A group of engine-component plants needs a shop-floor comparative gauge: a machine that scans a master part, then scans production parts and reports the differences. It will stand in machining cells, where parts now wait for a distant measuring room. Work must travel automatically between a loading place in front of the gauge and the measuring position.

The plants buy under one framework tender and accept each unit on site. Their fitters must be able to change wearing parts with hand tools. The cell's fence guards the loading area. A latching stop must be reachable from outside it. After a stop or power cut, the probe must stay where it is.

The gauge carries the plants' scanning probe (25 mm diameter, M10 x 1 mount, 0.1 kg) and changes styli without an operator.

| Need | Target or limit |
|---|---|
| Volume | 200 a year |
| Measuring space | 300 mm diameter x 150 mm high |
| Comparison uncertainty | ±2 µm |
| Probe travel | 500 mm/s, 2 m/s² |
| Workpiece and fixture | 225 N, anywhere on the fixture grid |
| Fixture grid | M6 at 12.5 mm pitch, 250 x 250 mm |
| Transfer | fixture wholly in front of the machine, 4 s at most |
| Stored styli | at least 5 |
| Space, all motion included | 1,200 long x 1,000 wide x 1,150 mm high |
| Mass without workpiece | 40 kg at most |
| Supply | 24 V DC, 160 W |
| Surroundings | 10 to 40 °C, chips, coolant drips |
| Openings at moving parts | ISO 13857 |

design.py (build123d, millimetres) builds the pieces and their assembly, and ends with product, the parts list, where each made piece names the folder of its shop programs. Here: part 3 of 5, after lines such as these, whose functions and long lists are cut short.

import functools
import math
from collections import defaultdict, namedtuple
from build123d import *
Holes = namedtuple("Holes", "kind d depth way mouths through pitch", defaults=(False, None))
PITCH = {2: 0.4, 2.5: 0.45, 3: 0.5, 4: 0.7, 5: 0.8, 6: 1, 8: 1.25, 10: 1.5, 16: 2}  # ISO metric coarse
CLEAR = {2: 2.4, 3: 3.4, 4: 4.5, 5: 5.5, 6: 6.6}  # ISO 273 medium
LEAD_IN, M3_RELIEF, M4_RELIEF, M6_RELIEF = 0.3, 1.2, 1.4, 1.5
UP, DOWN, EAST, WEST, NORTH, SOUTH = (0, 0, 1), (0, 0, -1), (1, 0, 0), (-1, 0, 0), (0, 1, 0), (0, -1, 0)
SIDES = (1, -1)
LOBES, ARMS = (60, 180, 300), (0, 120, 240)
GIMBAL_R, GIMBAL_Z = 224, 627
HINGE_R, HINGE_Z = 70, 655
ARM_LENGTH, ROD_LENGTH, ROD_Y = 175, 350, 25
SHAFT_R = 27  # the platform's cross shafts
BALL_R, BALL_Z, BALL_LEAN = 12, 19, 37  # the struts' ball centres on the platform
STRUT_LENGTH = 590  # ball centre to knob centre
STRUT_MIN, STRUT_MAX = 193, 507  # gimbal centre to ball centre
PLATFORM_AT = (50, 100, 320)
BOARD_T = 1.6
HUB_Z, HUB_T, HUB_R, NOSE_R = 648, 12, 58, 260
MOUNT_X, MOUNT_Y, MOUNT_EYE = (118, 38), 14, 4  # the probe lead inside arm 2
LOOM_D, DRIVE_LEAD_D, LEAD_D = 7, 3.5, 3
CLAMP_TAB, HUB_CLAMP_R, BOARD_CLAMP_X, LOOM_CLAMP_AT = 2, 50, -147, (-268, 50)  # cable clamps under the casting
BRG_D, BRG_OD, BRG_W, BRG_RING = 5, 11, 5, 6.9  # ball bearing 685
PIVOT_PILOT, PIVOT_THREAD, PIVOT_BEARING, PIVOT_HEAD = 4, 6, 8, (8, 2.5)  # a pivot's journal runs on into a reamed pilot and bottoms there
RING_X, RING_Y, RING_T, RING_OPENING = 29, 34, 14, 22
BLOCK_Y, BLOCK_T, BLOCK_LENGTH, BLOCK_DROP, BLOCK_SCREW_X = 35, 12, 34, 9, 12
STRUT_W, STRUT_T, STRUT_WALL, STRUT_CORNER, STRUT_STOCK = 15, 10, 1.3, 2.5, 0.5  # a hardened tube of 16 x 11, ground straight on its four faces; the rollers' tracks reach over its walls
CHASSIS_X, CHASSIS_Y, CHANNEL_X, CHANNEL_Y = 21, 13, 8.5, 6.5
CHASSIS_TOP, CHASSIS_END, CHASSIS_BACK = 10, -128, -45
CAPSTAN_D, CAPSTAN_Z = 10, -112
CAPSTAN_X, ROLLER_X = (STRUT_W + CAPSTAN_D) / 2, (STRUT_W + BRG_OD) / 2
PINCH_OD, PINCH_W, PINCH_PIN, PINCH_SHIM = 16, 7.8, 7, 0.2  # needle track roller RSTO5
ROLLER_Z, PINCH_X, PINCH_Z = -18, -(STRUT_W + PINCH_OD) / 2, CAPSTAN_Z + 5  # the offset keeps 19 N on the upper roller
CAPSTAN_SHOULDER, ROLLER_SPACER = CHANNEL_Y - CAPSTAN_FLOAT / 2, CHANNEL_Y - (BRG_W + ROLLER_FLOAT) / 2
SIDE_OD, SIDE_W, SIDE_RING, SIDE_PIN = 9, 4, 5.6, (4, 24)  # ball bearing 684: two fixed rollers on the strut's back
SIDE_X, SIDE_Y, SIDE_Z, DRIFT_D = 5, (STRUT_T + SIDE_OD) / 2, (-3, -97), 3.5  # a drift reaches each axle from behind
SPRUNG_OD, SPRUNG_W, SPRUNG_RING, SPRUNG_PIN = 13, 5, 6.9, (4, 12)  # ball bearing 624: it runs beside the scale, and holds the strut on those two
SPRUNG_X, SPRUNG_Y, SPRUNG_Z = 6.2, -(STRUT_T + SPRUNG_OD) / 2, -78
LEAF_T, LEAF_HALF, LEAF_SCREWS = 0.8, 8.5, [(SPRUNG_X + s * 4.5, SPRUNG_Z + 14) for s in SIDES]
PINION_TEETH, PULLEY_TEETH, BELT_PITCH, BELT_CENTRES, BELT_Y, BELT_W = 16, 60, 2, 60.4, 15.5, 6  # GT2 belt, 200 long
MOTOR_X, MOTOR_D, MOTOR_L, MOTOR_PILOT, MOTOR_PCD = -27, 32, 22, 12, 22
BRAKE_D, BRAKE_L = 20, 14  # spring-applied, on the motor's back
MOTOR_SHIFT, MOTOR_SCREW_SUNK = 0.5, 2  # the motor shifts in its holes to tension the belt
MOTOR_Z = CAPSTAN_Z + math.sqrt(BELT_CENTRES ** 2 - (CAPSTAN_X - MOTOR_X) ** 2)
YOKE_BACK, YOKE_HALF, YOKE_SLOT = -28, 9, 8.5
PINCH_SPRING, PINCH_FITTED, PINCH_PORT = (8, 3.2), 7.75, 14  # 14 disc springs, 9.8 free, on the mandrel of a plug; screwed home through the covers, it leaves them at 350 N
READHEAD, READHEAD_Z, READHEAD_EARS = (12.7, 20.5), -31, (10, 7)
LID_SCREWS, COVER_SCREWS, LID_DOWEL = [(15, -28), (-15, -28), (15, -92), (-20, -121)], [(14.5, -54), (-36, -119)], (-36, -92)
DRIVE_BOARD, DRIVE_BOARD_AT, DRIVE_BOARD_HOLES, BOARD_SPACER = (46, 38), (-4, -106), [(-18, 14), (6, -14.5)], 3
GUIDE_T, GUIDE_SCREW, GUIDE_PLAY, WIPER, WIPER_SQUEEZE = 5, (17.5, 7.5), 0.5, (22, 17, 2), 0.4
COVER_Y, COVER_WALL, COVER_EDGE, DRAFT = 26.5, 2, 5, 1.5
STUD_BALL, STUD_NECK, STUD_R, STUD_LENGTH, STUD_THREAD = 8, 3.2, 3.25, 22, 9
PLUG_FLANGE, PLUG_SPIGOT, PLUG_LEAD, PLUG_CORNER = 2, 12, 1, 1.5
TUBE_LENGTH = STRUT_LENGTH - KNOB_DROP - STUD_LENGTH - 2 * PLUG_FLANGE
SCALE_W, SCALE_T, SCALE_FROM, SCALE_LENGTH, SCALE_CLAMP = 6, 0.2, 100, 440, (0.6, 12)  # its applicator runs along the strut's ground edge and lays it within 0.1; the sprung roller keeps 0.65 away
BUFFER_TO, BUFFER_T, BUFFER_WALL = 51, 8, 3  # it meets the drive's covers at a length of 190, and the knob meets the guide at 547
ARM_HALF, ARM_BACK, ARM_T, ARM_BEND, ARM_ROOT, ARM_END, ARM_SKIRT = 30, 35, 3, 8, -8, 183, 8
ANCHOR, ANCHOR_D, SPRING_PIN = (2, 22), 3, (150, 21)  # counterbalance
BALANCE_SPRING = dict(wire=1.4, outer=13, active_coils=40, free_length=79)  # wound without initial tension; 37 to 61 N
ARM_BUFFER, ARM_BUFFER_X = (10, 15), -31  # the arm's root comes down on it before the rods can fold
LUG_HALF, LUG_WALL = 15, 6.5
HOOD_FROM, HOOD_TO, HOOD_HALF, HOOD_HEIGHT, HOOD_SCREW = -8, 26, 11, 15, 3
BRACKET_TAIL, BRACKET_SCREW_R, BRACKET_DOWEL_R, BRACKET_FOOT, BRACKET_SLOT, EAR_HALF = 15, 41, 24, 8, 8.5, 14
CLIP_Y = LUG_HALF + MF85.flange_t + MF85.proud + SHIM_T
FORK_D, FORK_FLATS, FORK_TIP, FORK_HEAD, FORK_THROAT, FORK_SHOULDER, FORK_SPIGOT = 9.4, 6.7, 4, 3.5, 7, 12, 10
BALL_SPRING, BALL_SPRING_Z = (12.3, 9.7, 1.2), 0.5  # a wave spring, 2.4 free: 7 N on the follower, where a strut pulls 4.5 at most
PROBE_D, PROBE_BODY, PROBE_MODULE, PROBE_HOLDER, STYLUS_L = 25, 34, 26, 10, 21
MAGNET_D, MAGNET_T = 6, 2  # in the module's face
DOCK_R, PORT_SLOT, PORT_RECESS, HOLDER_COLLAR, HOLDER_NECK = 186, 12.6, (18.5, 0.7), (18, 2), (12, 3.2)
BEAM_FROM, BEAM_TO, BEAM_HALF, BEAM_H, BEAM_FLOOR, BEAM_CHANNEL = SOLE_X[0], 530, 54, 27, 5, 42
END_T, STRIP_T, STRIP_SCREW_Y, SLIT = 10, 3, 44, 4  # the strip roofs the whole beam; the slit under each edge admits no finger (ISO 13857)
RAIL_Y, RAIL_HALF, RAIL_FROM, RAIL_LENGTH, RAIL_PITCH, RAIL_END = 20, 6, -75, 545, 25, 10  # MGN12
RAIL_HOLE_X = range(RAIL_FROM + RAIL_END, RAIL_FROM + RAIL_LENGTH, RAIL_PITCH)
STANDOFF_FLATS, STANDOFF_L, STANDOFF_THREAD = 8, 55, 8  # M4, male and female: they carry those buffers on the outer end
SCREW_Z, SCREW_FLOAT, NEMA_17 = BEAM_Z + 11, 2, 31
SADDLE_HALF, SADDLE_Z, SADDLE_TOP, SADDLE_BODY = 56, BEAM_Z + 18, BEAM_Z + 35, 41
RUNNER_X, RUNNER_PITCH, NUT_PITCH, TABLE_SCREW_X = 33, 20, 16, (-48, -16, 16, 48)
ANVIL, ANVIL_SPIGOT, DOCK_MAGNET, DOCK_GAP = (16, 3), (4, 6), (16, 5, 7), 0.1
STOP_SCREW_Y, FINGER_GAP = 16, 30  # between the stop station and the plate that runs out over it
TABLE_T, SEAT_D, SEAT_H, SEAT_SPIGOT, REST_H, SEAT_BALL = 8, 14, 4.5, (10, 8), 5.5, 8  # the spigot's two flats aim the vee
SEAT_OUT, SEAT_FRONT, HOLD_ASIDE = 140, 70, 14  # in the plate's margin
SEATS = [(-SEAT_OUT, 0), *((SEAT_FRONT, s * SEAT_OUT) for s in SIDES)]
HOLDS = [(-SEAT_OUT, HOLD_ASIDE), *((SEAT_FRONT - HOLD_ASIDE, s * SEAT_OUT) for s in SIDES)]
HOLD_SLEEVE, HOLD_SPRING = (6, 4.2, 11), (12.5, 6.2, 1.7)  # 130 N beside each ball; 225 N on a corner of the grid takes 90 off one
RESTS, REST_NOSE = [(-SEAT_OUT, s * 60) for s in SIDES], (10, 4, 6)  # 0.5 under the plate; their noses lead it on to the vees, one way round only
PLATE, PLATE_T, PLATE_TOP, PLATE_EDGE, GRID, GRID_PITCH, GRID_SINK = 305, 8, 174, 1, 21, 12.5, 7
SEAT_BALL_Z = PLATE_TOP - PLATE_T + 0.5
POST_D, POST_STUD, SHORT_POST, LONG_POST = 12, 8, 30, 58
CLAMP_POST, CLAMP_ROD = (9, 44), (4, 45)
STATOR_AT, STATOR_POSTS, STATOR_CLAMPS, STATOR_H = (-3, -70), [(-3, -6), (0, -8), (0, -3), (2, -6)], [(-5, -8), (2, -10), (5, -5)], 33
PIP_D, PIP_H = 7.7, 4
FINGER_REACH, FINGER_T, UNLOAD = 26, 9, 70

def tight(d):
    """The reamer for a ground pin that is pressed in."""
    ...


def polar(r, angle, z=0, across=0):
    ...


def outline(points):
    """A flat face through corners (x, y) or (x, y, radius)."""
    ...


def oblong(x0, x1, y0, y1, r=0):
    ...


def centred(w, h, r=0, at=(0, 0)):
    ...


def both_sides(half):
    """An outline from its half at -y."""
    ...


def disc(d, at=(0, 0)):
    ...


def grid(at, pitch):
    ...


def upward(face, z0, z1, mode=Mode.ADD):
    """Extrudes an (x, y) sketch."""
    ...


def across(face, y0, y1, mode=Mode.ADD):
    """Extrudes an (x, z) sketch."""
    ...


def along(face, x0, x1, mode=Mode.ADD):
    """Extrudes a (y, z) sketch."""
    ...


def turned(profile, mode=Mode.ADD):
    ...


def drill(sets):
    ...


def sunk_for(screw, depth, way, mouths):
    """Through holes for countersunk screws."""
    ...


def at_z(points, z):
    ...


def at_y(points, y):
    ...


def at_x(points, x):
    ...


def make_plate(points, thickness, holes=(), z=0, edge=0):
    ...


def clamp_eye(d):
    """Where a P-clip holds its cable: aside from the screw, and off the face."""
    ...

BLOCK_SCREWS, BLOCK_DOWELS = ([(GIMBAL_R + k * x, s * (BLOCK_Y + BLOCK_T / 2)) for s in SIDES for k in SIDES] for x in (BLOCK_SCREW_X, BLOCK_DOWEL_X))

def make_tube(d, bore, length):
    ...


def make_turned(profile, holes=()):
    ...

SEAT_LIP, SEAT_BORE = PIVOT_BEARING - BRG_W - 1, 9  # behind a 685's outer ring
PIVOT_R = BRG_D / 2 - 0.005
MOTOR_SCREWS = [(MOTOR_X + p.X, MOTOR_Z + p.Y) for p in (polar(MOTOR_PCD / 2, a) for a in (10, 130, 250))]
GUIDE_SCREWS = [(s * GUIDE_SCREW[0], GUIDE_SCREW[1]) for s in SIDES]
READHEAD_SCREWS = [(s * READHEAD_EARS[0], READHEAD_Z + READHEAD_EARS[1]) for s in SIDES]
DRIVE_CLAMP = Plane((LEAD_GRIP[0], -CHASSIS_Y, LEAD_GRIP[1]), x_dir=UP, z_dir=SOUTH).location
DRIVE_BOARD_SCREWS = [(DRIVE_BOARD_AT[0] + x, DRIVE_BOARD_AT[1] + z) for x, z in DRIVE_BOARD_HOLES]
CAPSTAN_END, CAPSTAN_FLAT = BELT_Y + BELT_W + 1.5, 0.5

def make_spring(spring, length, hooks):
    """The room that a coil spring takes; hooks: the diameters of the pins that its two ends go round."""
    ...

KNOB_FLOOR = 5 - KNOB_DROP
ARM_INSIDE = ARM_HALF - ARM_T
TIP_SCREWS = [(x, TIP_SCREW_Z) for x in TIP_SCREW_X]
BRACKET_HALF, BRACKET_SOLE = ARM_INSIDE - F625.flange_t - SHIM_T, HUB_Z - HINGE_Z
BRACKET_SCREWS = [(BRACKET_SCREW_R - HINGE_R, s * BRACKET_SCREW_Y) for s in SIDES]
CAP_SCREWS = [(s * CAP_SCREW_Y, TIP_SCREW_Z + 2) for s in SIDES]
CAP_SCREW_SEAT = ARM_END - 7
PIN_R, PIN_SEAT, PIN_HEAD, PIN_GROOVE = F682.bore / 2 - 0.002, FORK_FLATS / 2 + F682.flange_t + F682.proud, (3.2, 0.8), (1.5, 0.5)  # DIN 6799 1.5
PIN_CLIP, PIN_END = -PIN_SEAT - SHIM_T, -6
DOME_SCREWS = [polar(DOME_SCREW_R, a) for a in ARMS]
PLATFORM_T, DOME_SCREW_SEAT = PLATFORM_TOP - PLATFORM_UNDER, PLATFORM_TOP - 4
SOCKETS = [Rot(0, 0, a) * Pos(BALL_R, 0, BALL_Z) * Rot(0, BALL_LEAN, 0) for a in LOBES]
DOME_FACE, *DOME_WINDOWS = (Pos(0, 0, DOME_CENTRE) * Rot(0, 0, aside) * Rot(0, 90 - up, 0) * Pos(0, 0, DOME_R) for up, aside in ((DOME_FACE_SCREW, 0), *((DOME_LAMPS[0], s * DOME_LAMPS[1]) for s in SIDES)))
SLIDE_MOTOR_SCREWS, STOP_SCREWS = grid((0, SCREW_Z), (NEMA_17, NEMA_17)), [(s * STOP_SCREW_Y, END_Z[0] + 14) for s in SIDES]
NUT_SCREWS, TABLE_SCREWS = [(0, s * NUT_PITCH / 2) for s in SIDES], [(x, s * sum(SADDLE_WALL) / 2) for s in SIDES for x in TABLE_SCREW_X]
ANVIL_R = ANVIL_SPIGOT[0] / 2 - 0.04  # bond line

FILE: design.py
DOCK_ANVIL = [(0, -ANVIL_SPIGOT[1]), (ANVIL_R - LEAD_IN, -ANVIL_SPIGOT[1]), (ANVIL_R, LEAD_IN - ANVIL_SPIGOT[1]), (ANVIL_R, 0), (ANVIL[0] / 2, 0), (ANVIL[0] / 2, ANVIL[1]), (0, ANVIL[1])]


def make_dock_anvil():
    return make_turned(DOCK_ANVIL)


TABLE_EDGE, TABLE_TOP = SEAT_OUT + 9, SADDLE_TOP + TABLE_T
TABLE = both_sides([(-TABLE_EDGE, -71, 10), (-50, -71, 40), (SEAT_FRONT - 26, -TABLE_EDGE, 10), (SEAT_FRONT + 14, -TABLE_EDGE, 10), (SEAT_FRONT + 14, -100, 20), (SADDLE_HALF + 4, -45, 20)])
TABLE_HOLES = [*sunk_for(3, TABLE_T, DOWN, at_z(TABLE_SCREWS, TABLE_T)), Holes("ream", 8, TABLE_T, DOWN, at_z(RESTS, TABLE_T), True), Holes("tap", 4, TABLE_T, DOWN, at_z(HOLDS, TABLE_T), True)]
SEAT_PLACES = [Pos(x, y) * Rot(0, 0, math.degrees(math.atan2(y, x))) for x, y in SEATS]


def seat_holes():
    return [place * (disc(SEAT_SPIGOT[0] + 0.2) & outline(centred(2 * SEAT_D, SEAT_SPIGOT[1] + 0.2))).faces()[0] for place in SEAT_PLACES]


def make_table():
    with BuildPart() as table:
        upward(outline(TABLE), 0, TABLE_T)
        for hole in seat_holes():
            upward(hole, 0, TABLE_T, Mode.SUBTRACT)
        drill(TABLE_HOLES)
    return table.part


SPIGOT_L = TABLE_T - 0.5
PLATE_SEAT, PLATE_REST = ([(0, -SPIGOT_L), (r - 0.3, -SPIGOT_L), (r, 0.3 - SPIGOT_L), (r, 0), (SEAT_D / 2, 0), *head] for r, head in (
    (SEAT_SPIGOT[0] / 2, [(SEAT_D / 2, SEAT_H), (0, SEAT_H)]),
    (3.97, [(SEAT_D / 2, REST_H), (REST_NOSE[0] / 2, REST_H), (REST_NOSE[1] / 2, REST_H + REST_NOSE[2]), (0, REST_H + REST_NOSE[2])])))
VEE_APEX = SEAT_BALL_Z - SEAT_BALL / math.sqrt(2) - TABLE_TOP


def make_plate_seat():
    with BuildPart() as seat:
        turned(PLATE_SEAT)
        along(outline([(0, VEE_APEX), (SEAT_H, SEAT_H + VEE_APEX), (-SEAT_H, SEAT_H + VEE_APEX)]), -SEAT_D, SEAT_D, Mode.SUBTRACT)
        for s in SIDES:
            upward(outline(centred(SEAT_D, 2, 0, (0, s * (SEAT_SPIGOT[1] / 2 + 1)))), -SPIGOT_L, 0, Mode.SUBTRACT)
    return seat.part


def make_plate_rest():
    return make_turned(PLATE_REST)


GRID_STEPS = range(-(GRID // 2), GRID // 2 + 1)
GRID_HOLES = [(i * GRID_PITCH, j * GRID_PITCH, PLATE_T) for j in GRID_STEPS for i in GRID_STEPS]
HOLD_FLOOR = TABLE_TOP + HOLD_SLEEVE[2] - HOLD_SPRING[2]
PLATE_OUTLINE = centred(PLATE, PLATE, 8)
PLATE_HOLES = [Holes("tap", 6, PLATE_T, DOWN, GRID_HOLES, True), Holes("sink", GRID_SINK, 0, DOWN, GRID_HOLES),
               Holes("drill", HOLD_SLEEVE[0] + 1, PLATE_T, DOWN, at_z(HOLDS, PLATE_T), True), Holes("flat", HOLD_SPRING[0] + 0.5, PLATE_TOP - HOLD_FLOOR, DOWN, at_z(HOLDS, PLATE_T)),
               Holes("ball", SEAT_BALL, SEAT_BALL_Z - PLATE_TOP + PLATE_T, UP, at_z(SEATS, 0)), Holes("flat", REST_NOSE[0] + 2, REST_NOSE[2], UP, at_z(RESTS, 0))]


def make_fixture_plate():
    with BuildPart() as plate:
        upward(outline(PLATE_OUTLINE), 0, PLATE_T)
        chamfer(plate.faces().sort_by(Axis.Z)[-1].edges(), PLATE_EDGE)
        drill(PLATE_HOLES)
    return plate.part


def post_profile(d, height):
    """An M6 stud with its relief, under a shoulder at z = 0."""
    root = 3 - 0.75 * PITCH[6]
    return [(0, -POST_STUD), (root, -POST_STUD), (3, 3 - root - POST_STUD), (3, -M6_RELIEF), (root, -M6_RELIEF), (root, 0), (d / 2, 0), (d / 2, height - 0.5), (d / 2 - 0.5, height), (0, height)]


CLAMP_ROD_SUNK = 10
CLAMP_POST_HOLES = [Holes("ream", tight(CLAMP_ROD[0]), CLAMP_ROD_SUNK, DOWN, [(0, 0, CLAMP_POST[1])])]


def make_post(height):
    return make_turned(post_profile(POST_D, height))


NEST_POST = post_profile(POST_D, LONG_POST)[:-1] + [(PIP_D / 2, LONG_POST), (PIP_D / 2, LONG_POST + PIP_H - 1), (PIP_D / 2 - 1, LONG_POST + PIP_H), (0, LONG_POST + PIP_H)]


def make_nest_post():
    return make_turned(NEST_POST)


def make_clamp_post():
    return make_turned(post_profile(*CLAMP_POST), CLAMP_POST_HOLES)


FINGER = [(-8, -3, 1), (6, -3, 1), (8, 1.5, 3.5), (18, 1.5, 3.5), (21, 0, 0), (FINGER_REACH, 0, 0), (FINGER_REACH, 3, 1), (8, 8, 6), (-8, 8, 1)]
FINGER_HOLES = [Holes("ream", CLAMP_ROD[0] + 0.04, 11, DOWN, [(0, 0, 8)], True), Holes("tap", 3, 6.7, EAST, [(-8, 0, 2.5)], True)]


def make_finger():
    with BuildPart() as finger:
        across(outline(FINGER), -FINGER_T / 2, FINGER_T / 2)
        drill(FINGER_HOLES)
    return finger.part


# ---------------------------------------------------------------- bought parts

CAP_HEADS, KEYS = {2: 3.8, 3: 5.5, 4: 7, 5: 8.5, 6: 10}, {2: 1.5, 3: 2.5, 4: 3, 5: 4, 6: 5}
PULLEY_R, PINION_R = (teeth * BELT_PITCH / math.pi / 2 - 0.25 for teeth in (PULLEY_TEETH, PINION_TEETH))
PULLEY_SCREW_Y = BELT_Y + BELT_W / 2
RACE_GAP = 0.03

def make_screw(name):
    norm, size = name.split()
    d, length = (float(v) for v in size.lstrip("M").split("x"))
    r = d / 2
    head = {"ISO4762": lambda: [(r, 0), (CAP_HEADS[d] / 2, 0), (CAP_HEADS[d] / 2, 0.9 * d), (CAP_HEADS[d] / 2 - 0.1 * d, d), (0, d)],
            "ISO7380": lambda: [(r, 0), (0.95 * d, 0), (0.95 * d, 0.1 * d), (0.7 * d, 0.4 * d), (0.4 * d, 0.55 * d), (0, 0.55 * d)],
            "ISO10642": lambda: [(r, -0.62 * d), (1.12 * d, 0), (0, 0)], "ISO4026": lambda: [(r, 0), (0, 0)],
            "TAPPING": lambda: [(r, 0), (0.95 * d, 0), (0.95 * d, 0.45 * d), (0.62 * d, 0.83 * d), (0, 0.83 * d)]}[norm]()
    with BuildPart() as screw:
        turned([(0, -length), (r - 0.12 * d, -length), (r, 0.12 * d - length), *head])
        with BuildSketch(Plane.XY.offset(head[-1][1])):
            RegularPolygon(KEYS.get(d, 2) * (0.5 if norm == "ISO4762" else 0.36), 6, major_radius=False)
        extrude(amount=-0.35 * d, mode=Mode.SUBTRACT)
    return screw.part


def make_pin(d, length):
    return make_turned([(0, 0), (0.4 * d, 0), (d / 2, 0.1 * d), (d / 2, length - 0.1 * d), (0.4 * d, length), (0, length)])


def ball_row(r, middle, width):
    return [(r, middle - width / 4), (r + 0.3, middle - width / 4), (r + 0.3, middle + width / 4), (r, middle + width / 4)]


def make_bearing_outer(outside, ring, width):
    r0, r1, r2 = ring / 2 + RACE_GAP, outside / 2 - 0.9, outside / 2
    return make_turned([(r0, 0.3), (r1, 0.3), (r1, 0), (r2, 0), (r2, width), (r1, width), (r1, width - 0.3), (r0, width - 0.3), *ball_row(r0, width / 2, width + 4 * RACE_GAP)[::-1]])


def make_bearing_inner(ring, bore, width):
    return make_turned([(bore / 2, 0), (ring / 2, 0), *ball_row(ring / 2, width / 2, width), (ring / 2, width), (bore / 2, width)])


def make_flanged_outer(b):
    """The flange stands on z = 0."""
    r, low = b.ring / 2 + RACE_GAP, b.flange_t - b.width
    return make_turned([(r, low), (b.outside / 2, low), (b.outside / 2, 0), (b.flange / 2, 0), (b.flange / 2, b.flange_t), (r, b.flange_t), *ball_row(r, low + b.width / 2, b.width + 4 * RACE_GAP)[::-1]])


def make_flanged_inner(b):
    low, high = b.flange_t - b.width - b.proud, b.flange_t + b.proud
    return make_turned([(b.bore / 2, low), (b.ring / 2, low), *ball_row(b.ring / 2, (low + high) / 2, b.width), (b.ring / 2, high), (b.bore / 2, high)])


def make_e_clip(groove, outside, thickness):
    with BuildPart() as clip:
        add(make_tube(outside, groove, thickness))
        upward(outline([(0, -0.4 * groove), (outside, -0.45 * groove), (outside, 0.45 * groove), (0, 0.4 * groove)]), 0, thickness, Mode.SUBTRACT)
    return clip.part


def make_buffer(d, height):
    return make_turned([(0, -6), (2, -6), (2, 0), (d / 2, 0), (d / 2, height), (0, height)])


def make_hexagon(flats, z0, z1):
    with BuildPart() as hexagon:
        with BuildSketch(Plane.XY.offset(z0)):
            RegularPolygon(flats / 2, 6, major_radius=False)
        extrude(amount=z1 - z0)
    return hexagon.part


def make_standoff():
    with BuildPart() as standoff:
        add(make_hexagon(STANDOFF_FLATS, 0, STANDOFF_L))
        upward(disc(4), -STANDOFF_THREAD, 0)
        upward(disc(4), STANDOFF_L - STANDOFF_THREAD, STANDOFF_L, Mode.SUBTRACT)
    return standoff.part


def make_nut(d, flats, height):
    with BuildPart() as nut:
        add(make_hexagon(flats, 0, height))
        upward(disc(d), 0, height, Mode.SUBTRACT)
    return nut.part


def make_bolt(d, length, flats, head):
    with BuildPart() as bolt:
        add(make_hexagon(flats, 0, head))
        turned([(0, -length), (0.38 * d, -length), (d / 2, 0.12 * d - length), (d / 2, 0), (0, 0)])
    return bolt.part


def make_foot():
    with BuildPart() as foot:
        turned([(0, 0), (27, 0), (28, 1), (28, 4), (24, 7), (10, 11), (5, 12), (5, 46), (0, 46)])
        add(make_hexagon(13, 11, 17))
    return foot.part


def make_eye_bolt():
    """DIN 580 M8."""
    with BuildPart() as eye:
        turned([(0, -13), (4, -13), (4, 0), (10, 0), (10, 3), (6, 7), (0, 7)])
        with Locations(Pos(0, 0, 18) * Rot(90, 0, 0)):
            Torus(14, 3.8)
    return eye.part


def make_gland():
    with BuildPart() as gland:
        turned([(4, -8), (8, -8), (8, 0), (7.6, 0), (7.6, 5.5), (10.6, 5.5), (10.6, 19), (7.6, 25), (4, 25)])
        add(make_hexagon(19, 0, 3.5))
        Cylinder(4, 20, mode=Mode.SUBTRACT)
    return gland.part


def make_bush(hole, wall):
    """Rubber cable bush, a little larger than its hole; its flange stands on z = 0."""
    r, bore = hole / 2 + 0.2, hole / 2 - 1.3
    return make_turned([(bore, -wall), (r - 0.5, -wall), (r, 1 - wall), (r, 0), (r + 1.6, 0), (r + 1.6, 1), (r + 1, 1.6), (bore + 0.6, 1.6), (bore, 1)])


def make_cable_clamp(d):
    """A P-clip, screwed to z = 0 at the origin; the cable runs along x."""
    aside, up = clamp_eye(d)
    with BuildPart() as clamp:
        upward(outline(oblong(-4, 4, -4, aside)), 0, CLAMP_TAB)
        along(disc(d + 2, (aside, up)), -4, 4)
        along(disc(d, (aside, up)), -4, 4, Mode.SUBTRACT)
        drill([Holes("drill", CLEAR[3], CLAMP_TAB, UP, [(0, 0, 0)], True)])
    return clamp.part


def make_cable_mount():
    """Self-adhesive on z = 0; the cable runs along x."""
    with BuildPart() as mount:
        upward(outline(centred(14, 9, 1)), 0, MOUNT_EYE - LEAD_D / 2 - 0.5)
        along(disc(LEAD_D + 2, (0, MOUNT_EYE)), -2, 2)
        along(disc(LEAD_D + 0.2, (0, MOUNT_EYE)), -2, 2, Mode.SUBTRACT)
    return mount.part


def make_socket():
    """Keyed round panel socket with an M16 x 1.5 body."""
    with BuildPart() as socket:
        turned([(0, -12), (8, -12), (8, 14), (6.5, 14), (6.5, 5), (0, 5)])
        add(make_hexagon(20, 0, 3))
        upward(outline(centred(2, 2, 0, (6.2, 0))), 5, 14)
    return socket.part


def make_cable_clip(d, cable, width):
    with BuildPart() as clip:
        with BuildSketch():
            Circle(d / 2 + 0.8)
            with Locations(((d + cable) / 2 + 0.8, 0)):
                Circle(cable / 2 + 1.1)
                Circle(cable / 2 + 0.2, mode=Mode.SUBTRACT)
            Circle(d / 2, mode=Mode.SUBTRACT)
        extrude(amount=width / 2, both=True)
    return clip.part


def make_motor_stator():
    """Its face is z = 0."""
    with BuildPart() as stator:
        turned([(2.03, -MOTOR_L), (MOTOR_D / 2 - 1, -MOTOR_L), (MOTOR_D / 2, 1 - MOTOR_L), (MOTOR_D / 2, 0), (MOTOR_PILOT / 2 - 0.02, 0), (MOTOR_PILOT / 2 - 0.02, 2), (2.03, 2), (2.03, -5), (12, -5), (12, -18), (2.03, -18)])
        drill(STATOR_HOLES)
    return stator.part


MOTOR_SHAFT, MOTOR_FLAT = 4, 0.5


def make_motor_rotor():
    r, end = MOTOR_SHAFT / 2, CAPSTAN_END - CHANNEL_Y
    with BuildPart() as rotor:
        turned([(0, 2 - MOTOR_L - BRAKE_L), (r, 2 - MOTOR_L - BRAKE_L), (r, -17.9), (11.7, -17.9), (11.7, -5.1), (r, -5.1), (r, end), (0, end)])
        upward(outline(oblong(r - MOTOR_FLAT, r, -r, r)), BELT_Y - 1 - CHANNEL_Y, end, Mode.SUBTRACT)
    return rotor.part


def make_motor_brake():
    back = -MOTOR_L - BRAKE_L
    return make_turned([(2.03, back), (BRAKE_D / 2 - 0.5, back), (BRAKE_D / 2, back + 0.5), (BRAKE_D / 2, -MOTOR_L), (2.03, -MOTOR_L)])


def pulley_profile(r, bore):
    z0, z1 = BELT_Y - 0.2, BELT_Y + BELT_W + 0.2
    return [(bore / 2, z0 - 0.8), (r + 1.6, z0 - 0.8), (r + 1.6, z0), (r, z0), (r, z1), (r + 1.6, z1), (r + 1.6, z1 + 0.8), (bore / 2, z1 + 0.8)]


def make_motor_pulley():
    """Its D-shaped bore is bonded to the shaft."""
    r = MOTOR_SHAFT / 2 + 0.02
    with BuildPart() as pulley:
        turned(pulley_profile(PINION_R, 2 * r))
        upward(outline(oblong(r - MOTOR_FLAT, r + MOTOR_FLAT, -r, r)), BELT_Y - 1, BELT_Y + BELT_W + 1)
    return pulley.part


STATOR_HOLES = [Holes("tap", 3, 4.5, DOWN, [(x - MOTOR_X, MOTOR_Z - z, 0) for x, z in MOTOR_SCREWS], True)]
PULLEY_HOLES = [Holes("tap", 3, PULLEY_R, WEST, [(PULLEY_R, 0, PULLEY_SCREW_Y)], True), Holes("drill", 8, 10, UP, [tuple(polar(11, 36 + 72 * k, BELT_Y - 2)) for k in range(5)], True)]


def make_belt():
    a, b = Vector(CAPSTAN_X, CAPSTAN_Z), Vector(MOTOR_X, MOTOR_Z)
    way, lean = (b - a).normalized(), math.degrees(math.acos((PULLEY_R - PINION_R) / BELT_CENTRES))
    with BuildPart() as belt:
        for t, mode in ((0.8, Mode.ADD), (0, Mode.SUBTRACT)):
            big, small = ([c + way.rotate(Axis.Z, k) * (r + t) for k in turns] for c, r, turns in ((a, PULLEY_R, (lean, 180, -lean)), (b, PINION_R, (-lean, 0, lean))))
            loop = Wire([Edge.make_three_point_arc(*big), Edge.make_line(big[2], small[0]), Edge.make_three_point_arc(*small), Edge.make_line(small[2], big[0])])
            across(Face(loop), BELT_Y, BELT_Y + BELT_W, mode)
    return belt.part


def make_readhead():
    with BuildPart() as head:
        across(outline(centred(*READHEAD, 2)), -CHASSIS_Y - 4, -STRUT_T / 2 - SCALE_T - 1)
        across(outline(centred(2 * READHEAD_EARS[0] + 5, 5, 2, (0, READHEAD_EARS[1]))), -CHASSIS_Y - 2, -CHASSIS_Y)
        drill([Holes("drill", CLEAR[2], 2, SOUTH, [(s * READHEAD_EARS[0], -CHASSIS_Y, READHEAD_EARS[1]) for s in SIDES], True)])
    return head.part


def make_probe_body():
    r = PROBE_D / 2
    return make_turned([(0, -PROBE_BODY), (r - 0.5, -PROBE_BODY), (r, 0.5 - PROBE_BODY), (r, 0), (5, 0), (5, 10), (0, 10)])


def make_probe_module():
    r = PROBE_D / 2
    return make_turned([(0, MAGNET_T - PROBE_MODULE), (MAGNET_D / 2 + 0.05, MAGNET_T - PROBE_MODULE), (MAGNET_D / 2 + 0.05, -PROBE_MODULE), (r - 1.5, -PROBE_MODULE), (r, 1.5 - PROBE_MODULE), (r, -0.5), (r - 0.5, 0), (0, 0)])


HOLDER_HOLES = [Holes("tap", 3, 5, UP, [(0, 0, -PROBE_HOLDER)])]


def make_stylus_holder():
    (collar, thick), (neck, gap) = HOLDER_COLLAR, HOLDER_NECK
    return make_turned([(0, -PROBE_HOLDER), (2.5, -PROBE_HOLDER), (4, -2 * thick - gap), (collar / 2, -2 * thick - gap), (collar / 2, -thick - gap), (neck / 2, -thick - gap),
                        (neck / 2, -thick), (collar / 2, -thick), (collar / 2, 0), (0, 0)], HOLDER_HOLES)


def make_stylus():
    return make_turned([(0, -STYLUS_L - 1), (0.7, 0.714 - STYLUS_L, -STYLUS_L), (0.7, -9), (2, -5), (2, 0), (1.5, 0), (1.5, 3.5), (0, 3.5)])


def make_rail():
    with BuildPart() as rail:
        along(outline(oblong(-RAIL_HALF, RAIL_HALF, 0, 8)), RAIL_FROM, RAIL_FROM + RAIL_LENGTH)
        for s in SIDES:
            along(outline(centred(2, 2, 0, (RAIL_HALF * s, 5.5))), RAIL_FROM, RAIL_FROM + RAIL_LENGTH, Mode.SUBTRACT)
        mouths = [(x, 0, 8) for x in RAIL_HOLE_X]
        drill([Holes("flat", 6, 4.5, DOWN, mouths), Holes("drill", 3.5, 8, DOWN, mouths, True)])
    return rail.part


RUNNER_HOLES = [Holes("tap", 3, 3.5, DOWN, at_z(grid((0, 0), (RUNNER_PITCH, RUNNER_PITCH)), 13))]
NUT_HOLES = [Holes("tap", 3, 8, DOWN, at_z(NUT_SCREWS, SADDLE_Z)), Holes("drill", 8.05, 20, EAST, [(-10, 0, SCREW_Z)], True)]


def make_runner():
    half = [(13.5, 3), (13.5, 13)], [(6.03, 8.03), (6.03, 6.47), (5.03, 6.47), (5.03, 4.53), (6.03, 4.53), (6.03, 3)]
    with BuildPart() as runner:
        along(outline(half[0] + [(-y, z) for y, z in half[0][::-1] + half[1][::-1]] + half[1]), -22.5, 22.5)
        drill(RUNNER_HOLES)
    return runner.part


SLIDE_MOTOR_L = 40
SLIDE_MOTOR_HOLES = [Holes("tap", 3, 4.5, DOWN, at_z(grid((0, 0), (NEMA_17, NEMA_17)), 0))]


def make_slide_motor():
    with BuildPart() as motor:
        upward(outline(centred(42, 42, 5)), -SLIDE_MOTOR_L, 0)
        upward(disc(21.96), 0, 2)
        upward(disc(8.06), -5, 2, Mode.SUBTRACT)
        upward(disc(22.4), -30, -5, Mode.SUBTRACT)
        drill(SLIDE_MOTOR_HOLES)
    return motor.part


def make_lead_screw():
    """The motor's bearings locate it; its journal slides in the outer bearing, whatever the beam's sawn length."""
    end = BEAM_TO - BEAM_FROM + END_T
    return make_turned([(0, -29.9), (11, -29.9), (11, -5.1), (4, -5.1), (4, end - SCREW_FLOAT), (PIVOT_R, end - SCREW_FLOAT), (PIVOT_R, end + BRG_W + 0.7), (PIVOT_R - 0.3, end + BRG_W + 1), (0, end + BRG_W + 1)])


STOP_BOX = (44, 54, 56)
STOP_BOX_Z = PLATE_TOP - PLATE_T - FINGER_GAP - STOP_BOX[2]
STOP_SOCKET = (STOP_BOX[0] / 2, -STOP_BOX[1] / 2, STOP_BOX_Z + STOP_BOX[2] / 2)  # the stop on the fence plugs in here
STOP_HOLES = [Holes("tap", 4, 12, EAST, at_x(STOP_SCREWS, 0)), Holes("tap", 16, 12.5, NORTH, [STOP_SOCKET], False, 1.5)]


def make_stop_box():
    return make_plate(oblong(0, STOP_BOX[0], -STOP_BOX[1] / 2, STOP_BOX[1] / 2, 6), STOP_BOX[2], STOP_HOLES, STOP_BOX_Z)


def make_stop_head():
    return make_turned([(0, 0), (11, 0), (11, 10), (15, 10), (15, 16), (11, 20), (0, 21)])


def make_alternator():
    """Workpiece: an alternator's housing with stator stack and terminal box."""
    with BuildPart() as housing:
        turned([(12, 0), (40, 0), (44, 8), (44, STATOR_H), (24, STATOR_H), (24, 4), (12, 4)])
        upward(outline(oblong(-28, 12, -56, -36, 3)), 0, STATOR_H - 4)
        with Locations(Pos(0, 0, 6)), PolarLocations(44, 9, -30, 240):
            Box(8, 3, 14, mode=Mode.SUBTRACT)
    return housing.part


def make_winding():
    return make_turned([(24, STATOR_H), (34, STATOR_H), (34, STATOR_H + 10), (31, STATOR_H + 14), (27, STATOR_H + 14), (24, STATOR_H + 10)])


# ---------------------------------------------------------------- where everything sits, in the order of assembly

# Pivots, ball studs, ball retainers, spring plugs, and the screws of knobs, pulleys and motors go in with threadlocker.
PLACES, BODIES = defaultdict(list), defaultdict(list, frame=[])
JOINS, JOINTS, STOPS, LOOPS, COUPLES, SPRINGS, DRIVES = [], [], [], [], [], [], []
HOME = Location()


def aim(point, way):
    return Plane(point, z_dir=way).location


def spot(frame, *point):
    return [round(v, 4) for v in (frame * Pos(*point)).position]


def heading(frame, way):
    return [round(v, 6) for v in (frame * Pos(*way)).position - frame.position]


def fit(piece, body, place):
    PLACES[piece].append(place)
    BODIES[body].append(f"{piece}-{len(PLACES[piece])}")
    return BODIES[body][-1]


def put(steps, piece, body, frame, place, way, travel):
    """Adds a copy at a place in a frame, and the step that brings it in from that way."""
    steps.append({"put": [fit(piece, body, frame * place)], "from": heading(frame, way), "travel": travel})
    return steps[-1]["put"][0]


def put_by(steps, piece, body, place, *moves):
    """Adds a copy that leaves its place by several straight moves."""
    steps.append({"put": [fit(piece, body, place)], "path": [[round(v, 4) for v in move] for move in moves]})


def screws(steps, name, body, frame, mouths, way, travel=None):
    """Screws whose heads bear at the mouths and face that way."""
    names = [fit(name, body, frame * aim(m, way)) for m in mouths]
    steps.append({"put": names, "from": heading(frame, way), "travel": travel or float(name.split("x")[-1]) + 8})
    return names


def bearing(steps, kind, outer, inner, frame, point, way, travel=12, come=None):
    """A ball bearing that stands at the point and faces that way: the outer ring on one body, the inner on another."""
    names = [fit(f"{kind} {ring}", body, frame * aim(point, way)) for ring, body in (("outer", outer), ("inner", inner))]
    steps.append({"put": names, "from": heading(frame, come or way), "travel": travel})
    return names


def group(steps, name, inside, frame, way, travel):
    steps += [{"group": name, "steps": inside}, {"put": ["@" + name], "from": heading(frame, way), "travel": travel}]


def joint(name, kind, on, moves, frame, point, axis, **more):
    JOINTS.append({"name": name, "type": kind, "on": on, "moves": moves, "at": spot(frame, *point), "axis": heading(frame, axis), **more})


def join(how, first, *others):
    JOINS.extend([first, other, how] for other in others)


def strut_pose(angle, platform):
    """Pitch, roll and length of the strut of that lobe."""
    v = Vector(GIMBAL_R - BALL_R, 0, GIMBAL_Z - BALL_Z) - Vector(platform).rotate(Axis.Z, -angle)
    return math.degrees(math.atan2(v.X, v.Z)), -math.degrees(math.asin(v.Y / v.length)), v.length


CLEAR_Z, SCAN_Z, SCAN_R = 400, 336, 23  # the platform over the fixture, and while the stylus scans the stator's bore
PARK_AT = (90, 0, 410)  # the platform while the plate is out: here neither the front arm nor a strut overhangs it; work 150 high asks 430


def reach(*platform):
    """The strut moves that take the platform there."""
    return {f"strut {k}": round(strut_pose(a, platform)[2] - strut_pose(a, PLATFORM_AT)[2], 2) for k, a in enumerate(LOBES, 1)}


def arm_pose(angle, platform):
    """The arm's rise, and the lean and swing of its rods."""
    v = Vector(platform).rotate(Axis.Z, -angle) + Vector(SHAFT_R - HINGE_R, 0, -HINGE_Z)
    rise = math.atan2(v.Z, v.X) + math.acos((ARM_LENGTH ** 2 + v.length ** 2 - ROD_LENGTH ** 2) / (2 * ARM_LENGTH * math.hypot(v.X, v.Z)))
    rod = Vector(ARM_LENGTH * math.cos(rise), 0, ARM_LENGTH * math.sin(rise)) - v
    return math.degrees(rise), math.degrees(math.atan2(rod.X, rod.Z)), -math.degrees(math.asin(rod.Y / ROD_LENGTH))


# The arms rise against their buffers. The other ends are what the working volume and the six ports of the rack ask of the passive joints
PITCH_RANGE, ROLL_RANGE, RISE_RANGE, SWING_RANGE = (4, 64), (-30, 30), (-71.5, 47), (-33, 33)
PLATFORM = Pos(*PLATFORM_AT)
FRAMES, SHAFTS = {}, {}


def from_pose(limits, now):
    return [round(v - now, 1) for v in limits]


def fit_drive(head, k, angle):
    pitch, roll, length = strut_pose(angle, PLATFORM_AT)
    ring, drive, capstan, motor, roller, pinch = (f"{name} {k}" for name in ("ring", "drive", "capstan", "motor", "roller", "pinch roller"))
    lobe = Rot(0, 0, angle) * Pos(GIMBAL_R, 0, GIMBAL_Z)
    g = lobe * Rot(0, pitch, 0)
    f = FRAMES[drive] = g * Rot(roll, 0, 0)
    axle = lambda x, z, y=0: Pos(x, y, z) * Rot(-90, 0, 0)
    steps, lid_steps, yoke_steps, ring_steps = [], [], [], []
    chassis = put(steps, "Drive chassis", drive, f, HOME, UP, 10)
    front = bearing(steps, "Bearing 625", drive, capstan, f, (CAPSTAN_X, CHANNEL_Y + BRG_W, CAPSTAN_Z), SOUTH, 25)
    wheels = []  # body, copy, centre and axis of all that rolls on the strut
    for name, z in zip(("upper", "lower"), SIDE_Z):
        body = f"{name} side roller {k}"
        rings = bearing(steps, "Bearing 684", body, drive, f, (SIDE_X - SIDE_W / 2, SIDE_Y, z), EAST, 12, NORTH)
        for s in SIDES:
            put(steps, "Side shim", drive, f, aim((SIDE_X + s * SIDE_W / 2, SIDE_Y, z), (s, 0, 0)), NORTH, 12)
        join("press", chassis, put(steps, "Side axle", drive, f, aim((CHASSIS_X, SIDE_Y, z), WEST), EAST, 32))
        wheels.append((body, rings[0], (SIDE_X, SIDE_Y, z), EAST))
    stator, rotor, brake = (fit(f"Strut motor {part}", on, f * axle(MOTOR_X, MOTOR_Z, CHANNEL_Y)) for part, on in (("stator", drive), ("rotor", motor), ("brake", drive)))
    steps.append({"put": [stator, rotor, brake], "from": heading(f, SOUTH), "travel": 35})
    screws(steps, "ISO7380 M3x8", drive, f, at_y(MOTOR_SCREWS, CHASSIS_Y - MOTOR_SCREW_SUNK), NORTH)
    shaft = put(steps, "Capstan", capstan, f, axle(CAPSTAN_X, CAPSTAN_Z), SOUTH, 35)
    pin = put(steps, "ISO2338 5x24", drive, f, axle(ROLLER_X, ROLLER_Z, -12), SOUTH, 25)
    put(steps, "Roller spacer", drive, f, axle(ROLLER_X, ROLLER_Z, BRG_W / 2), SOUTH, 25)
    guide_roller = bearing(steps, "Bearing 685", roller, drive, f, (ROLLER_X, BRG_W / 2, ROLLER_Z), SOUTH, 20)
    put(steps, "Roller spacer", drive, f, axle(ROLLER_X, ROLLER_Z, -BRG_W / 2 - ROLLER_SPACER), SOUTH, 15)
    yoke = put(yoke_steps, "Pinch yoke", drive, f, Pos(0, 0, PINCH_Z), UP, 10)
    pinch_roller = put(yoke_steps, "Pinch roller", pinch, f, axle(PINCH_X, PINCH_Z, -PINCH_W / 2), EAST, 20)
    for y in (YOKE_SLOT / 2 - PINCH_SHIM, -YOKE_SLOT / 2):
        put(yoke_steps, "Roller shim", drive, f, axle(PINCH_X, PINCH_Z, y), UP, 20)
    yoke_pin = put(yoke_steps, "Pinch pin", drive, f, axle(PINCH_X, PINCH_Z, -6), SOUTH, 15)
    wheels += [(body, wheel, (x, 0, z), NORTH) for body, wheel, x, z in ((capstan, shaft, CAPSTAN_X, CAPSTAN_Z), (roller, guide_roller[0], ROLLER_X, ROLLER_Z), (pinch, pinch_roller, PINCH_X, PINCH_Z))]
    group(steps, f"yoke {k}", yoke_steps, f, SOUTH, 25)
    dowel = put(steps, "ISO2338 3x12", drive, f, axle(*LID_DOWEL, -12), SOUTH, 15)
    lid = put(lid_steps, "Drive lid", drive, f, HOME, SOUTH, 10)
    back = bearing(lid_steps, "Bearing 625", drive, capstan, f, (CAPSTAN_X, -CHANNEL_Y - BRG_W, CAPSTAN_Z), NORTH)
    group(steps, f"lid {k}", lid_steps, f, SOUTH, 20)
    screws(steps, "ISO10642 M3x12", drive, f, at_y(LID_SCREWS, -CHASSIS_Y), SOUTH)
    body, inside = f"sprung roller {k}", []
    sprung_pin = put(inside, "ISO2338 4x12", drive, f, aim((SPRUNG_X - SPRUNG_PIN[1] / 2, SPRUNG_Y, SPRUNG_Z), EAST), EAST, 10)
    rings = bearing(inside, "Bearing 624", body, drive, f, (SPRUNG_X - SPRUNG_W / 2, SPRUNG_Y, SPRUNG_Z), EAST)
    join("press", sprung_pin, rings[1])
    for s in SIDES:
        put(inside, "Side shim", drive, f, aim((SPRUNG_X + s * SPRUNG_W / 2, SPRUNG_Y, SPRUNG_Z), (s, 0, 0)), (s, 0, 0), 8)
    wheels.append((body, rings[0], (SPRUNG_X, SPRUNG_Y, SPRUNG_Z), EAST))
    group(steps, body, inside, f, SOUTH, 15)
    put(steps, "Roller leaf", drive, f, Plane.XZ.offset(CHASSIS_Y).location, SOUTH, 10)
    screws(steps, "ISO7380 M3x6", drive, f, at_y(LEAF_SCREWS, -CHASSIS_Y - LEAF_T), SOUTH)
    pinion = put(steps, "Motor pulley", motor, f, axle(MOTOR_X, MOTOR_Z), NORTH, 15)
    pulley = put(steps, "Capstan pulley", capstan, f, axle(CAPSTAN_X, CAPSTAN_Z), NORTH, 15)
    screws(steps, "ISO4026 M3x8", capstan, f, [(CAPSTAN_X + BRG_D / 2 - CAPSTAN_FLAT + 8, PULLEY_SCREW_Y, CAPSTAN_Z)], EAST, 25)
    belt = fit("Belt", drive, f)
    steps.append({"put": [belt], "in_place": "wound"})  # it is looped over both pulleys before the large one slides on
    put(steps, "Readhead", drive, f, Pos(0, 0, READHEAD_Z), SOUTH, 15)
    screws(steps, "ISO4762 M2x6", drive, f, at_y(READHEAD_SCREWS, -CHASSIS_Y - 2), SOUTH)
    put(steps, "Lead clamp", drive, f * DRIVE_CLAMP, HOME, UP, 15)
    screws(steps, "ISO7380 M3x8", drive, f * DRIVE_CLAMP, [(0, 0, CLAMP_TAB)], UP)
    screws(steps, "Board spacer", drive, f, at_y(DRIVE_BOARD_SCREWS, -CHASSIS_Y), SOUTH, 10)
    FRAMES[f"board {k}"] = f * Plane.XZ.offset(CHASSIS_Y + BOARD_SPACER).location * Pos(*DRIVE_BOARD_AT)
    put(steps, "Drive board", drive, FRAMES[f"board {k}"], HOME, UP, 10)
    screws(steps, "ISO7380 M3x10", drive, f, at_y(DRIVE_BOARD_SCREWS, -CHASSIS_Y - BOARD_SPACER - BOARD_T), SOUTH)
    for end in (Pos(0, 0, CHASSIS_TOP), Pos(0, 0, CHASSIS_END) * Rot(0, 180, 0)):
        put(steps, "Wiper", drive, f * end, HOME, UP, 10)
        put(steps, "Strut guide", drive, f * end, HOME, UP, 10)
        screws(steps, "ISO7380 M3x10", drive, f * end, at_z(GUIDE_SCREWS, GUIDE_T), UP)
    for cover, s, screw in (("Belt cover", 1, "ISO7380 M3x8"), ("Board cover", -1, "ISO7380 M3x16")):
        put(steps, cover, drive, f, HOME, (0, s, 0), 35)
        screws(steps, screw, drive, f, at_y(COVER_SCREWS, s * (CHASSIS_Y + COVER_WALL)), (0, s, 0), 35)
    gimbal = put(ring_steps, "Gimbal ring", ring, g, HOME, UP, 10)
    inner = [bearing(ring_steps, "Bearing 685", ring, drive, g, (s * (RING_X - BRG_W), 0, 0), (s, 0, 0)) for s in SIDES]
    group(steps, f"ring {k}", ring_steps, f, UP, 45)
    for s, rings, washer in zip(SIDES, inner, ("Pivot spacer", "Pivot spring")):  # the spacer is chosen to bring the two axes together on the strut's centre line
        join("press", gimbal, rings[0])
        put(steps, washer, drive, f, aim((s * (CHASSIS_X + PIVOT_BEARING), 0, 0), (s, 0, 0)), (s, 0, 0), 8)
        screws(steps, "Pivot", drive, f, [(s * CHASSIS_X, 0, 0)], (s, 0, 0), 25)
        block_steps, side = [], lobe * Rot(0, 0, 90 - 90 * s)
        block = put(block_steps, "Bearing block", "frame", side, Pos(0, BLOCK_Y, 0), UP, 10)
        join("press", block, bearing(block_steps, "Bearing 685", "frame", ring, side, (0, BLOCK_Y + SEAT_LIP, 0), NORTH, 15)[0])
        group(steps, f"block {k}{'ab'[s < 0]}", block_steps, side, NORTH, 20)
        put(steps, washer, ring, side, aim((0, RING_Y + PIVOT_BEARING, 0), NORTH), NORTH, 12)
        screws(steps, "Pivot", ring, side, [(0, RING_Y, 0)], NORTH, 30)
    group(head, drive, steps, HOME, DOWN, 120)
    for r, t in BLOCK_SCREWS:
        put_by(head, "ISO4762 M4x25", "frame", aim(polar(r, angle, GIMBAL_Z - BLOCK_DROP, t), DOWN), (0, 0, -26), polar(0, angle, -20, math.copysign(25, t)))
    join("press", chassis, front[0], pin, dowel)
    join("press", lid, back[0])
    join("press", yoke, yoke_pin)
    join("glue", rotor, pinion)
    joint(f"pitch {k}", "hinge", "frame", ring, lobe, (0, 0, 0), NORTH, range=from_pose(PITCH_RANGE, pitch))
    joint(f"roll {k}", "hinge", ring, drive, g, (0, 0, 0), EAST, range=from_pose(ROLL_RANGE, roll))
    joint(f"strut {k}", "slide", drive, f"strut {k}", f, (0, 0, 0), DOWN, range=from_pose((STRUT_MIN, STRUT_MAX), length))
    for body, wheel, centre, axis in wheels:
        joint(body, "hinge", drive, body, f, centre, axis)
        COUPLES.append({"follows": body, "drive": f"strut {k}", "between": [wheel, f"Strut-{k}"], "friction": True})
    joint(motor, "hinge", drive, motor, f, (MOTOR_X, 0, MOTOR_Z), NORTH)
    COUPLES.append({"follows": motor, "drive": capstan, "between": [pinion, pulley], "belt": belt})
    # 40 mN m through 16 to 60 teeth on the 10 mm capstan gives 27 N, and the bridge's limit of 1.5 A gives 33; pressed on with 330 N, the capstan grips 33 at a friction of 0.10
    # The brake's 30 mN m hold 22 N: twice what the counterbalance leaves to a strut, and little enough for a hand to move the platform
    DRIVES.append({"joint": f"strut {k}", "by": [stator, rotor], "rated": 27, "peak": 33, "speed": 500, "brake": True})


def fit_strut(head, k, angle):
    body, steps = f"strut {k}", []
    f = FRAMES[f"drive {k}"] * Pos(0, 0, -strut_pose(angle, PLATFORM_AT)[2])
    low = STUD_LENGTH + PLUG_FLANGE
    tube = put(steps, "Strut", body, f, Pos(0, 0, low), UP, 10)
    join("glue", tube, put(steps, "Strut plug", body, f, Pos(0, 0, low), DOWN, 20), put(steps, "Strut plug", body, f, Pos(0, 0, low + TUBE_LENGTH) * Rot(180, 0, 0), UP, 20),
         put(steps, "Scale", body, f, Pos(0, -STRUT_T / 2 - SCALE_T / 2, SCALE_FROM), SOUTH, 5),
         *(put(steps, "Scale clamp", body, f, Pos(0, -STRUT_T / 2 - SCALE_CLAMP[0] / 2, z), SOUTH, 5) for z in (SCALE_FROM - SCALE_CLAMP[1], SCALE_FROM + SCALE_LENGTH)))
    put(steps, "Knob", body, f, Pos(0, 0, STRUT_LENGTH), UP, 10)
    screws(steps, "ISO4762 M4x16", body, f, [(0, 0, STRUT_LENGTH + KNOB_FLOOR)], UP, 60)
    group(head, body, steps, f, UP, STRUT_MAX + 20)
    join("glue", tube, put(head, "Strut buffer", body, f, Pos(0, 0, BUFFER_TO - BUFFER_T), NORTH, 16))
    drive, spring_end, plug = f"drive {k}", YOKE_BACK - PINCH_FITTED, []
    screws(plug, "Spring plug", drive, FRAMES[drive], [(CHASSIS_BACK, 0, PINCH_Z)], WEST, 10)
    spring = put(plug, "Pinch spring", drive, FRAMES[drive], aim((spring_end, 0, PINCH_Z), EAST), EAST, 12)
    head += [{"group": f"spring plug {k}", "steps": plug}, {"put": [f"@spring plug {k}"], "path": [heading(FRAMES[drive], move) for move in ((-27, 0, 0), (0, 0, -80))]}]
    SPRINGS.append({"copy": spring, "from": [drive, spot(FRAMES[drive], spring_end, 0, PINCH_Z)], "to": [drive, spot(FRAMES[drive], YOKE_BACK, 0, PINCH_Z)]})


def fit_cross_shaft(steps, holder, on, body, frame):
    """Two flanged bearings in a lug, the shaft and its clips; a wave washer takes the play out of the bearings."""
    for s in SIDES:
        join("press", holder, bearing(steps, "Bearing MF85", on, body, frame, (0, s * LUG_HALF, 0), (0, s, 0), 8)[0])
    SHAFTS[body] = put(steps, "Cross shaft", body, frame, Rot(-90, 0, 0), NORTH, 60)
    for s, washer in zip(SIDES, ("Hinge shim", "Hinge washer")):
        put(steps, washer, body, frame, aim((0, s * CLIP_Y, 0), (0, -s, 0)), (0, s, 0), 14)
        clip = frame * Plane((0, s * CLIP_Y, 0), x_dir=UP, z_dir=(0, s, 0)).location
        put(steps, "DIN6799 4", body, clip, HOME, WEST, 10)


def spring_span(angle):
    """The counterbalance's ends, each hooked round its pin."""
    hinge = Rot(0, 0, angle) * Pos(HINGE_R, 0, HINGE_Z)
    a, b = Vector(spot(hinge, ANCHOR[0], 0, ANCHOR[1])), Vector(spot(hinge * Rot(0, -arm_pose(angle, PLATFORM_AT)[0], 0), SPRING_PIN[0], 0, SPRING_PIN[1]))
    way = (b - a).normalized() / 2
    return a - way * (ANCHOR_D + BALANCE_SPRING["wire"]), b + way * (BRG_D + BALANCE_SPRING["wire"])


def spring_length(angle):
    a, b = spring_span(angle)
    return round((b - a).length, 2)


def make_balance_spring(angle):
    return make_spring(BALANCE_SPRING, spring_length(angle), (ANCHOR_D, BRG_D))


SPRING_NAMES = dict(zip(ARMS, ("Front spring", "Right spring", "Left spring")))  # one and the same spring, listed at its three fitted lengths

def fit_arm(head, k, angle):
    rise, lean, swing = arm_pose(angle, PLATFORM_AT)
    body, steps, bracket_steps, tip_steps = f"arm {k}", [], [], []
    hinge = Rot(0, 0, angle) * Pos(HINGE_R, 0, HINGE_Z)
    f = FRAMES[body] = hinge * Rot(0, -rise, 0)
    upper = FRAMES[f"upper shaft {k}"] = f * Pos(ARM_LENGTH, 0, 0) * Rot(0, rise + lean, 0)
    arm = put(steps, "Arm", body, f, HOME, UP, 10)
    join("weld", arm, put(steps, "Arm floor", body, f, HOME, DOWN, 25))  # TIG along both edges, dressed flush
    if k == 2:  # one goes in at each open end
        for x, way in zip(MOUNT_X, SIDES):
            put_by(steps, "Cable mount", body, f * Pos(x, MOUNT_Y, ARM_BACK - ARM_T) * Rot(180, 0, 0), Vector(heading(f, DOWN)) * 2, Vector(heading(f, EAST)) * way * 80)
            join("glue", arm, BODIES[body][-1])
    put(steps, "Arm hood", body, f, Pos(0, 0, ARM_BACK), UP, 10)
    screws(steps, "TAPPING 2.9x9.5", body, f, [(HOOD_SCREW, 0, ARM_BACK - ARM_T)], DOWN, 55)
    bracket = put(bracket_steps, "Hinge bracket", "frame", hinge, HOME, UP, 10)
    for s in SIDES:
        join("press", bracket, bearing(bracket_steps, "Bearing F625", "frame", body, hinge, (0, s * BRACKET_HALF, 0), (0, s, 0), 8)[0])
    buffer = put(bracket_steps, "Arm buffer", "frame", hinge, Pos(ARM_BUFFER_X, 0, BRACKET_SOLE + BRACKET_FOOT), UP, 12)
    a, b = spring_span(angle)
    spring = put(bracket_steps, SPRING_NAMES[angle], body, HOME, Plane(a, x_dir=polar(1, angle + 90).cross(b - a), z_dir=b - a).location, UP, 25)
    SPRINGS.append({"copy": spring, "from": ["frame", list(a)], "to": [body, list(b)]})
    join("press", bracket, put(bracket_steps, "ISO2338 3x28", "frame", hinge, aim((ANCHOR[0], -EAR_HALF, ANCHOR[1]), NORTH), NORTH, 45))
    group(steps, f"bracket {k}", bracket_steps, f, WEST, ARM_LENGTH)
    for s, washer in zip(SIDES, ("Hinge shim", "Hinge washer")):
        put(steps, washer, body, f, aim((0, s * ARM_INSIDE, 0), (0, -s, 0)), DOWN, 20)
    hinge_pin = put(steps, "Hinge pin", body, f, aim((0, 0, 0), NORTH), SOUTH, 65)
    join("press", arm, hinge_pin, put(steps, "ISO2338 5x60", body, f, aim((SPRING_PIN[0], -ARM_HALF, SPRING_PIN[1]), NORTH), NORTH, 65))
    block = put(tip_steps, "Tip block", body, f, HOME, UP, 10)
    put(tip_steps, "Arm cap", body, f, Pos(ARM_END, 0, 0), EAST, 10)
    screws(tip_steps, "TAPPING 2.9x16", body, f, at_x(CAP_SCREWS, CAP_SCREW_SEAT), WEST, 35)
    fit_cross_shaft(tip_steps, block, body, f"upper shaft {k}", upper)
    group(steps, f"tip {k}", tip_steps, f, EAST, 35)
    for s in SIDES:
        screws(steps, "ISO10642 M3x10", body, f, at_y(TIP_SCREWS, s * ARM_HALF), (0, s, 0))
    join("press", "Top casting-1", put(head, "ISO2338 4x16", "frame", Rot(0, 0, angle), Pos(BRACKET_DOWEL_R, 0, HUB_Z - 8), UP, 20))
    group(head, body, steps, HOME, UP, 120)
    screws(head, "ISO4762 M4x20", "frame", hinge, at_z(BRACKET_SCREWS, BRACKET_SOLE + BRACKET_FOOT), UP, 60)
    joint(body, "hinge", "frame", body, hinge, (0, 0, 0), SOUTH, range=from_pose(RISE_RANGE, rise))
    STOPS.append({"joint": body, "at": JOINTS[-1]["range"][1], "between": [arm, buffer]})
    # the cross shaft has no stop; its rods let it turn about 100 deg
    joint(f"upper shaft {k}", "hinge", body, f"upper shaft {k}", upper, (0, 0, 0), NORTH)
    FRAMES[f"lower shaft {k}"] = PLATFORM * Rot(0, 0, angle) * Pos(SHAFT_R, 0, 0) * Rot(0, lean, 0)


def fit_fork(steps, body, shaft, frame):
    """A fork with its two bearings."""
    inside = []
    fork = put(inside, "Rod fork", body, frame, HOME, UP, 10)
    for s in SIDES:
        join("press", fork, bearing(inside, "Bearing F682", body, shaft, frame, (s * FORK_FLATS / 2, 0, 0), (s, 0, 0), 5)[0])
    group(steps, f"fork {len(PLACES['Rod fork'])}", inside, frame, DOWN, 15)
    return fork


def pin_fork(steps, shaft, frame):
    """The pin goes in from the fork's +x; washer and clip come down along the rod, behind the fork."""
    put_by(steps, "Fork pin", shaft, frame * Rot(0, 90, 0), Vector(heading(frame, EAST)) * 13, Vector(heading(frame, UP)) * 60)
    put_by(steps, "Fork washer", shaft, frame * aim((-PIN_SEAT, 0, 0), WEST), Vector(heading(frame, WEST)) * 2, Vector(heading(frame, UP)) * 12)
    put(steps, "DIN6799 1.5", shaft, frame, Plane((PIN_CLIP, 0, 0), x_dir=DOWN, z_dir=WEST).location, UP, 8)


def fit_rods(head, k, angle):
    """Returns the steps that pin the pair to the platform."""
    swing, lower, later = arm_pose(angle, PLATFORM_AT)[2], f"lower shaft {k}", []
    for s in SIDES:
        body, steps, upper = f"rod {k}{'ab'[s < 0]}", [], f"upper shaft {k}"
        top = FRAMES[body] = FRAMES[upper] * Pos(0, s * ROD_Y, 0) * Rot(swing, 0, 0)
        ends = top * Rot(0, 180, 0), top * Pos(0, 0, -ROD_LENGTH)
        tube = put(steps, "Rod", body, top, Pos(0, 0, FORK_SHOULDER - ROD_LENGTH), UP, 10)
        join("glue", tube, *(fit_fork(steps, body, shaft, end) for shaft, end in zip((upper, lower), ends)))
        head += [{"group": body, "steps": steps}, {"put": ["@" + body], "path": [heading(Rot(0, 0, angle), move) for move in ((0, 9.5 * s, 0), (60, 0, 15))]}]
        pin_fork(head, upper, ends[0])
        pin_fork(later, lower, ends[1])
        joint(body, "hinge", upper, body, top, (0, 0, 0), EAST, range=from_pose(SWING_RANGE, swing))
        if s > 0:
            joint(lower, "hinge", body, lower, top, (0, 0, -ROD_LENGTH), WEST, range=from_pose(SWING_RANGE, swing))
        else:
            LOOPS.append({"between": [body, lower], "at": spot(top, 0, 0, -ROD_LENGTH), "axis": heading(top, EAST)})
        LOOPS.append({"between": [lower, "platform"], "at": spot(FRAMES[lower], 0, s * (LUG_HALF - 1), 0), "axis": heading(FRAMES[lower], NORTH)})
    return later


def fit_platform(head):
    steps, body = [], "platform"
    plate = put(steps, "Platform", body, PLATFORM, HOME, UP, 10)
    for k, angle in enumerate(ARMS, 1):
        fit_cross_shaft(steps, plate, body, f"lower shaft {k}", FRAMES[f"lower shaft {k}"])
    put(steps, "Dome", body, PLATFORM, HOME, UP, 10)
    screws(steps, "ISO4762 M3x8", body, PLATFORM, [(p.X, p.Y, DOME_SCREW_SEAT) for p in DOME_SCREWS], DOWN, 25)
    put(steps, "ISO10642 M3x6", body, PLATFORM * DOME_FACE, HOME, UP, 12)
    for k, (angle, socket) in enumerate(zip(LOBES, SOCKETS), 1):
        ball = FRAMES[f"drive {k}"] * Pos(0, 0, -strut_pose(angle, PLATFORM_AT)[2])
        put(steps, "Ball seat", body, PLATFORM * socket, HOME, UP, 12)
        out, stem, pair, cap = Vector(heading(socket, UP)), Vector(heading(ball, UP)), [], []
        put(cap, "Ball retainer", body, PLATFORM * socket, HOME, UP, 10)
        put(cap, "Ball spring", body, PLATFORM * socket, Pos(0, 0, BALL_SPRING_Z), DOWN, 10)
        put(cap, "Ball follower", body, PLATFORM * socket, HOME, DOWN, 10)
        put(pair, "Ball stud", f"strut {k}", ball, HOME, UP, 10)
        group(pair, f"ball cap {k}", cap, HOME, tuple(stem), 40)
        pair[-1]["turn"] = {"at": spot(ball, 0, 0, 0), "axis": list(out.cross(stem).normalized()), "angle": round(out.get_angle(stem), 2)}
        group(steps, f"ball joint {k}", pair, socket, UP, 15)
        if k == 1:
            pitch, roll, _ = strut_pose(angle, PLATFORM_AT)
            JOINTS.append({"name": "ball", "type": "ball", "on": "strut 1", "moves": body, "at": spot(ball, 0, 0, 0), "axis": heading(socket, UP),
                           "range": {"tilt": from_pose(ROLL_RANGE, roll), "lean": [-v for v in from_pose(PITCH_RANGE, pitch)[::-1]]}})
        else:
            LOOPS.append({"type": "ball", "between": [f"strut {k}", body], "at": spot(ball, 0, 0, 0), "axis": heading(socket, UP)})
    group(head, body, steps, FRAMES["rod 1a"], DOWN, 60)
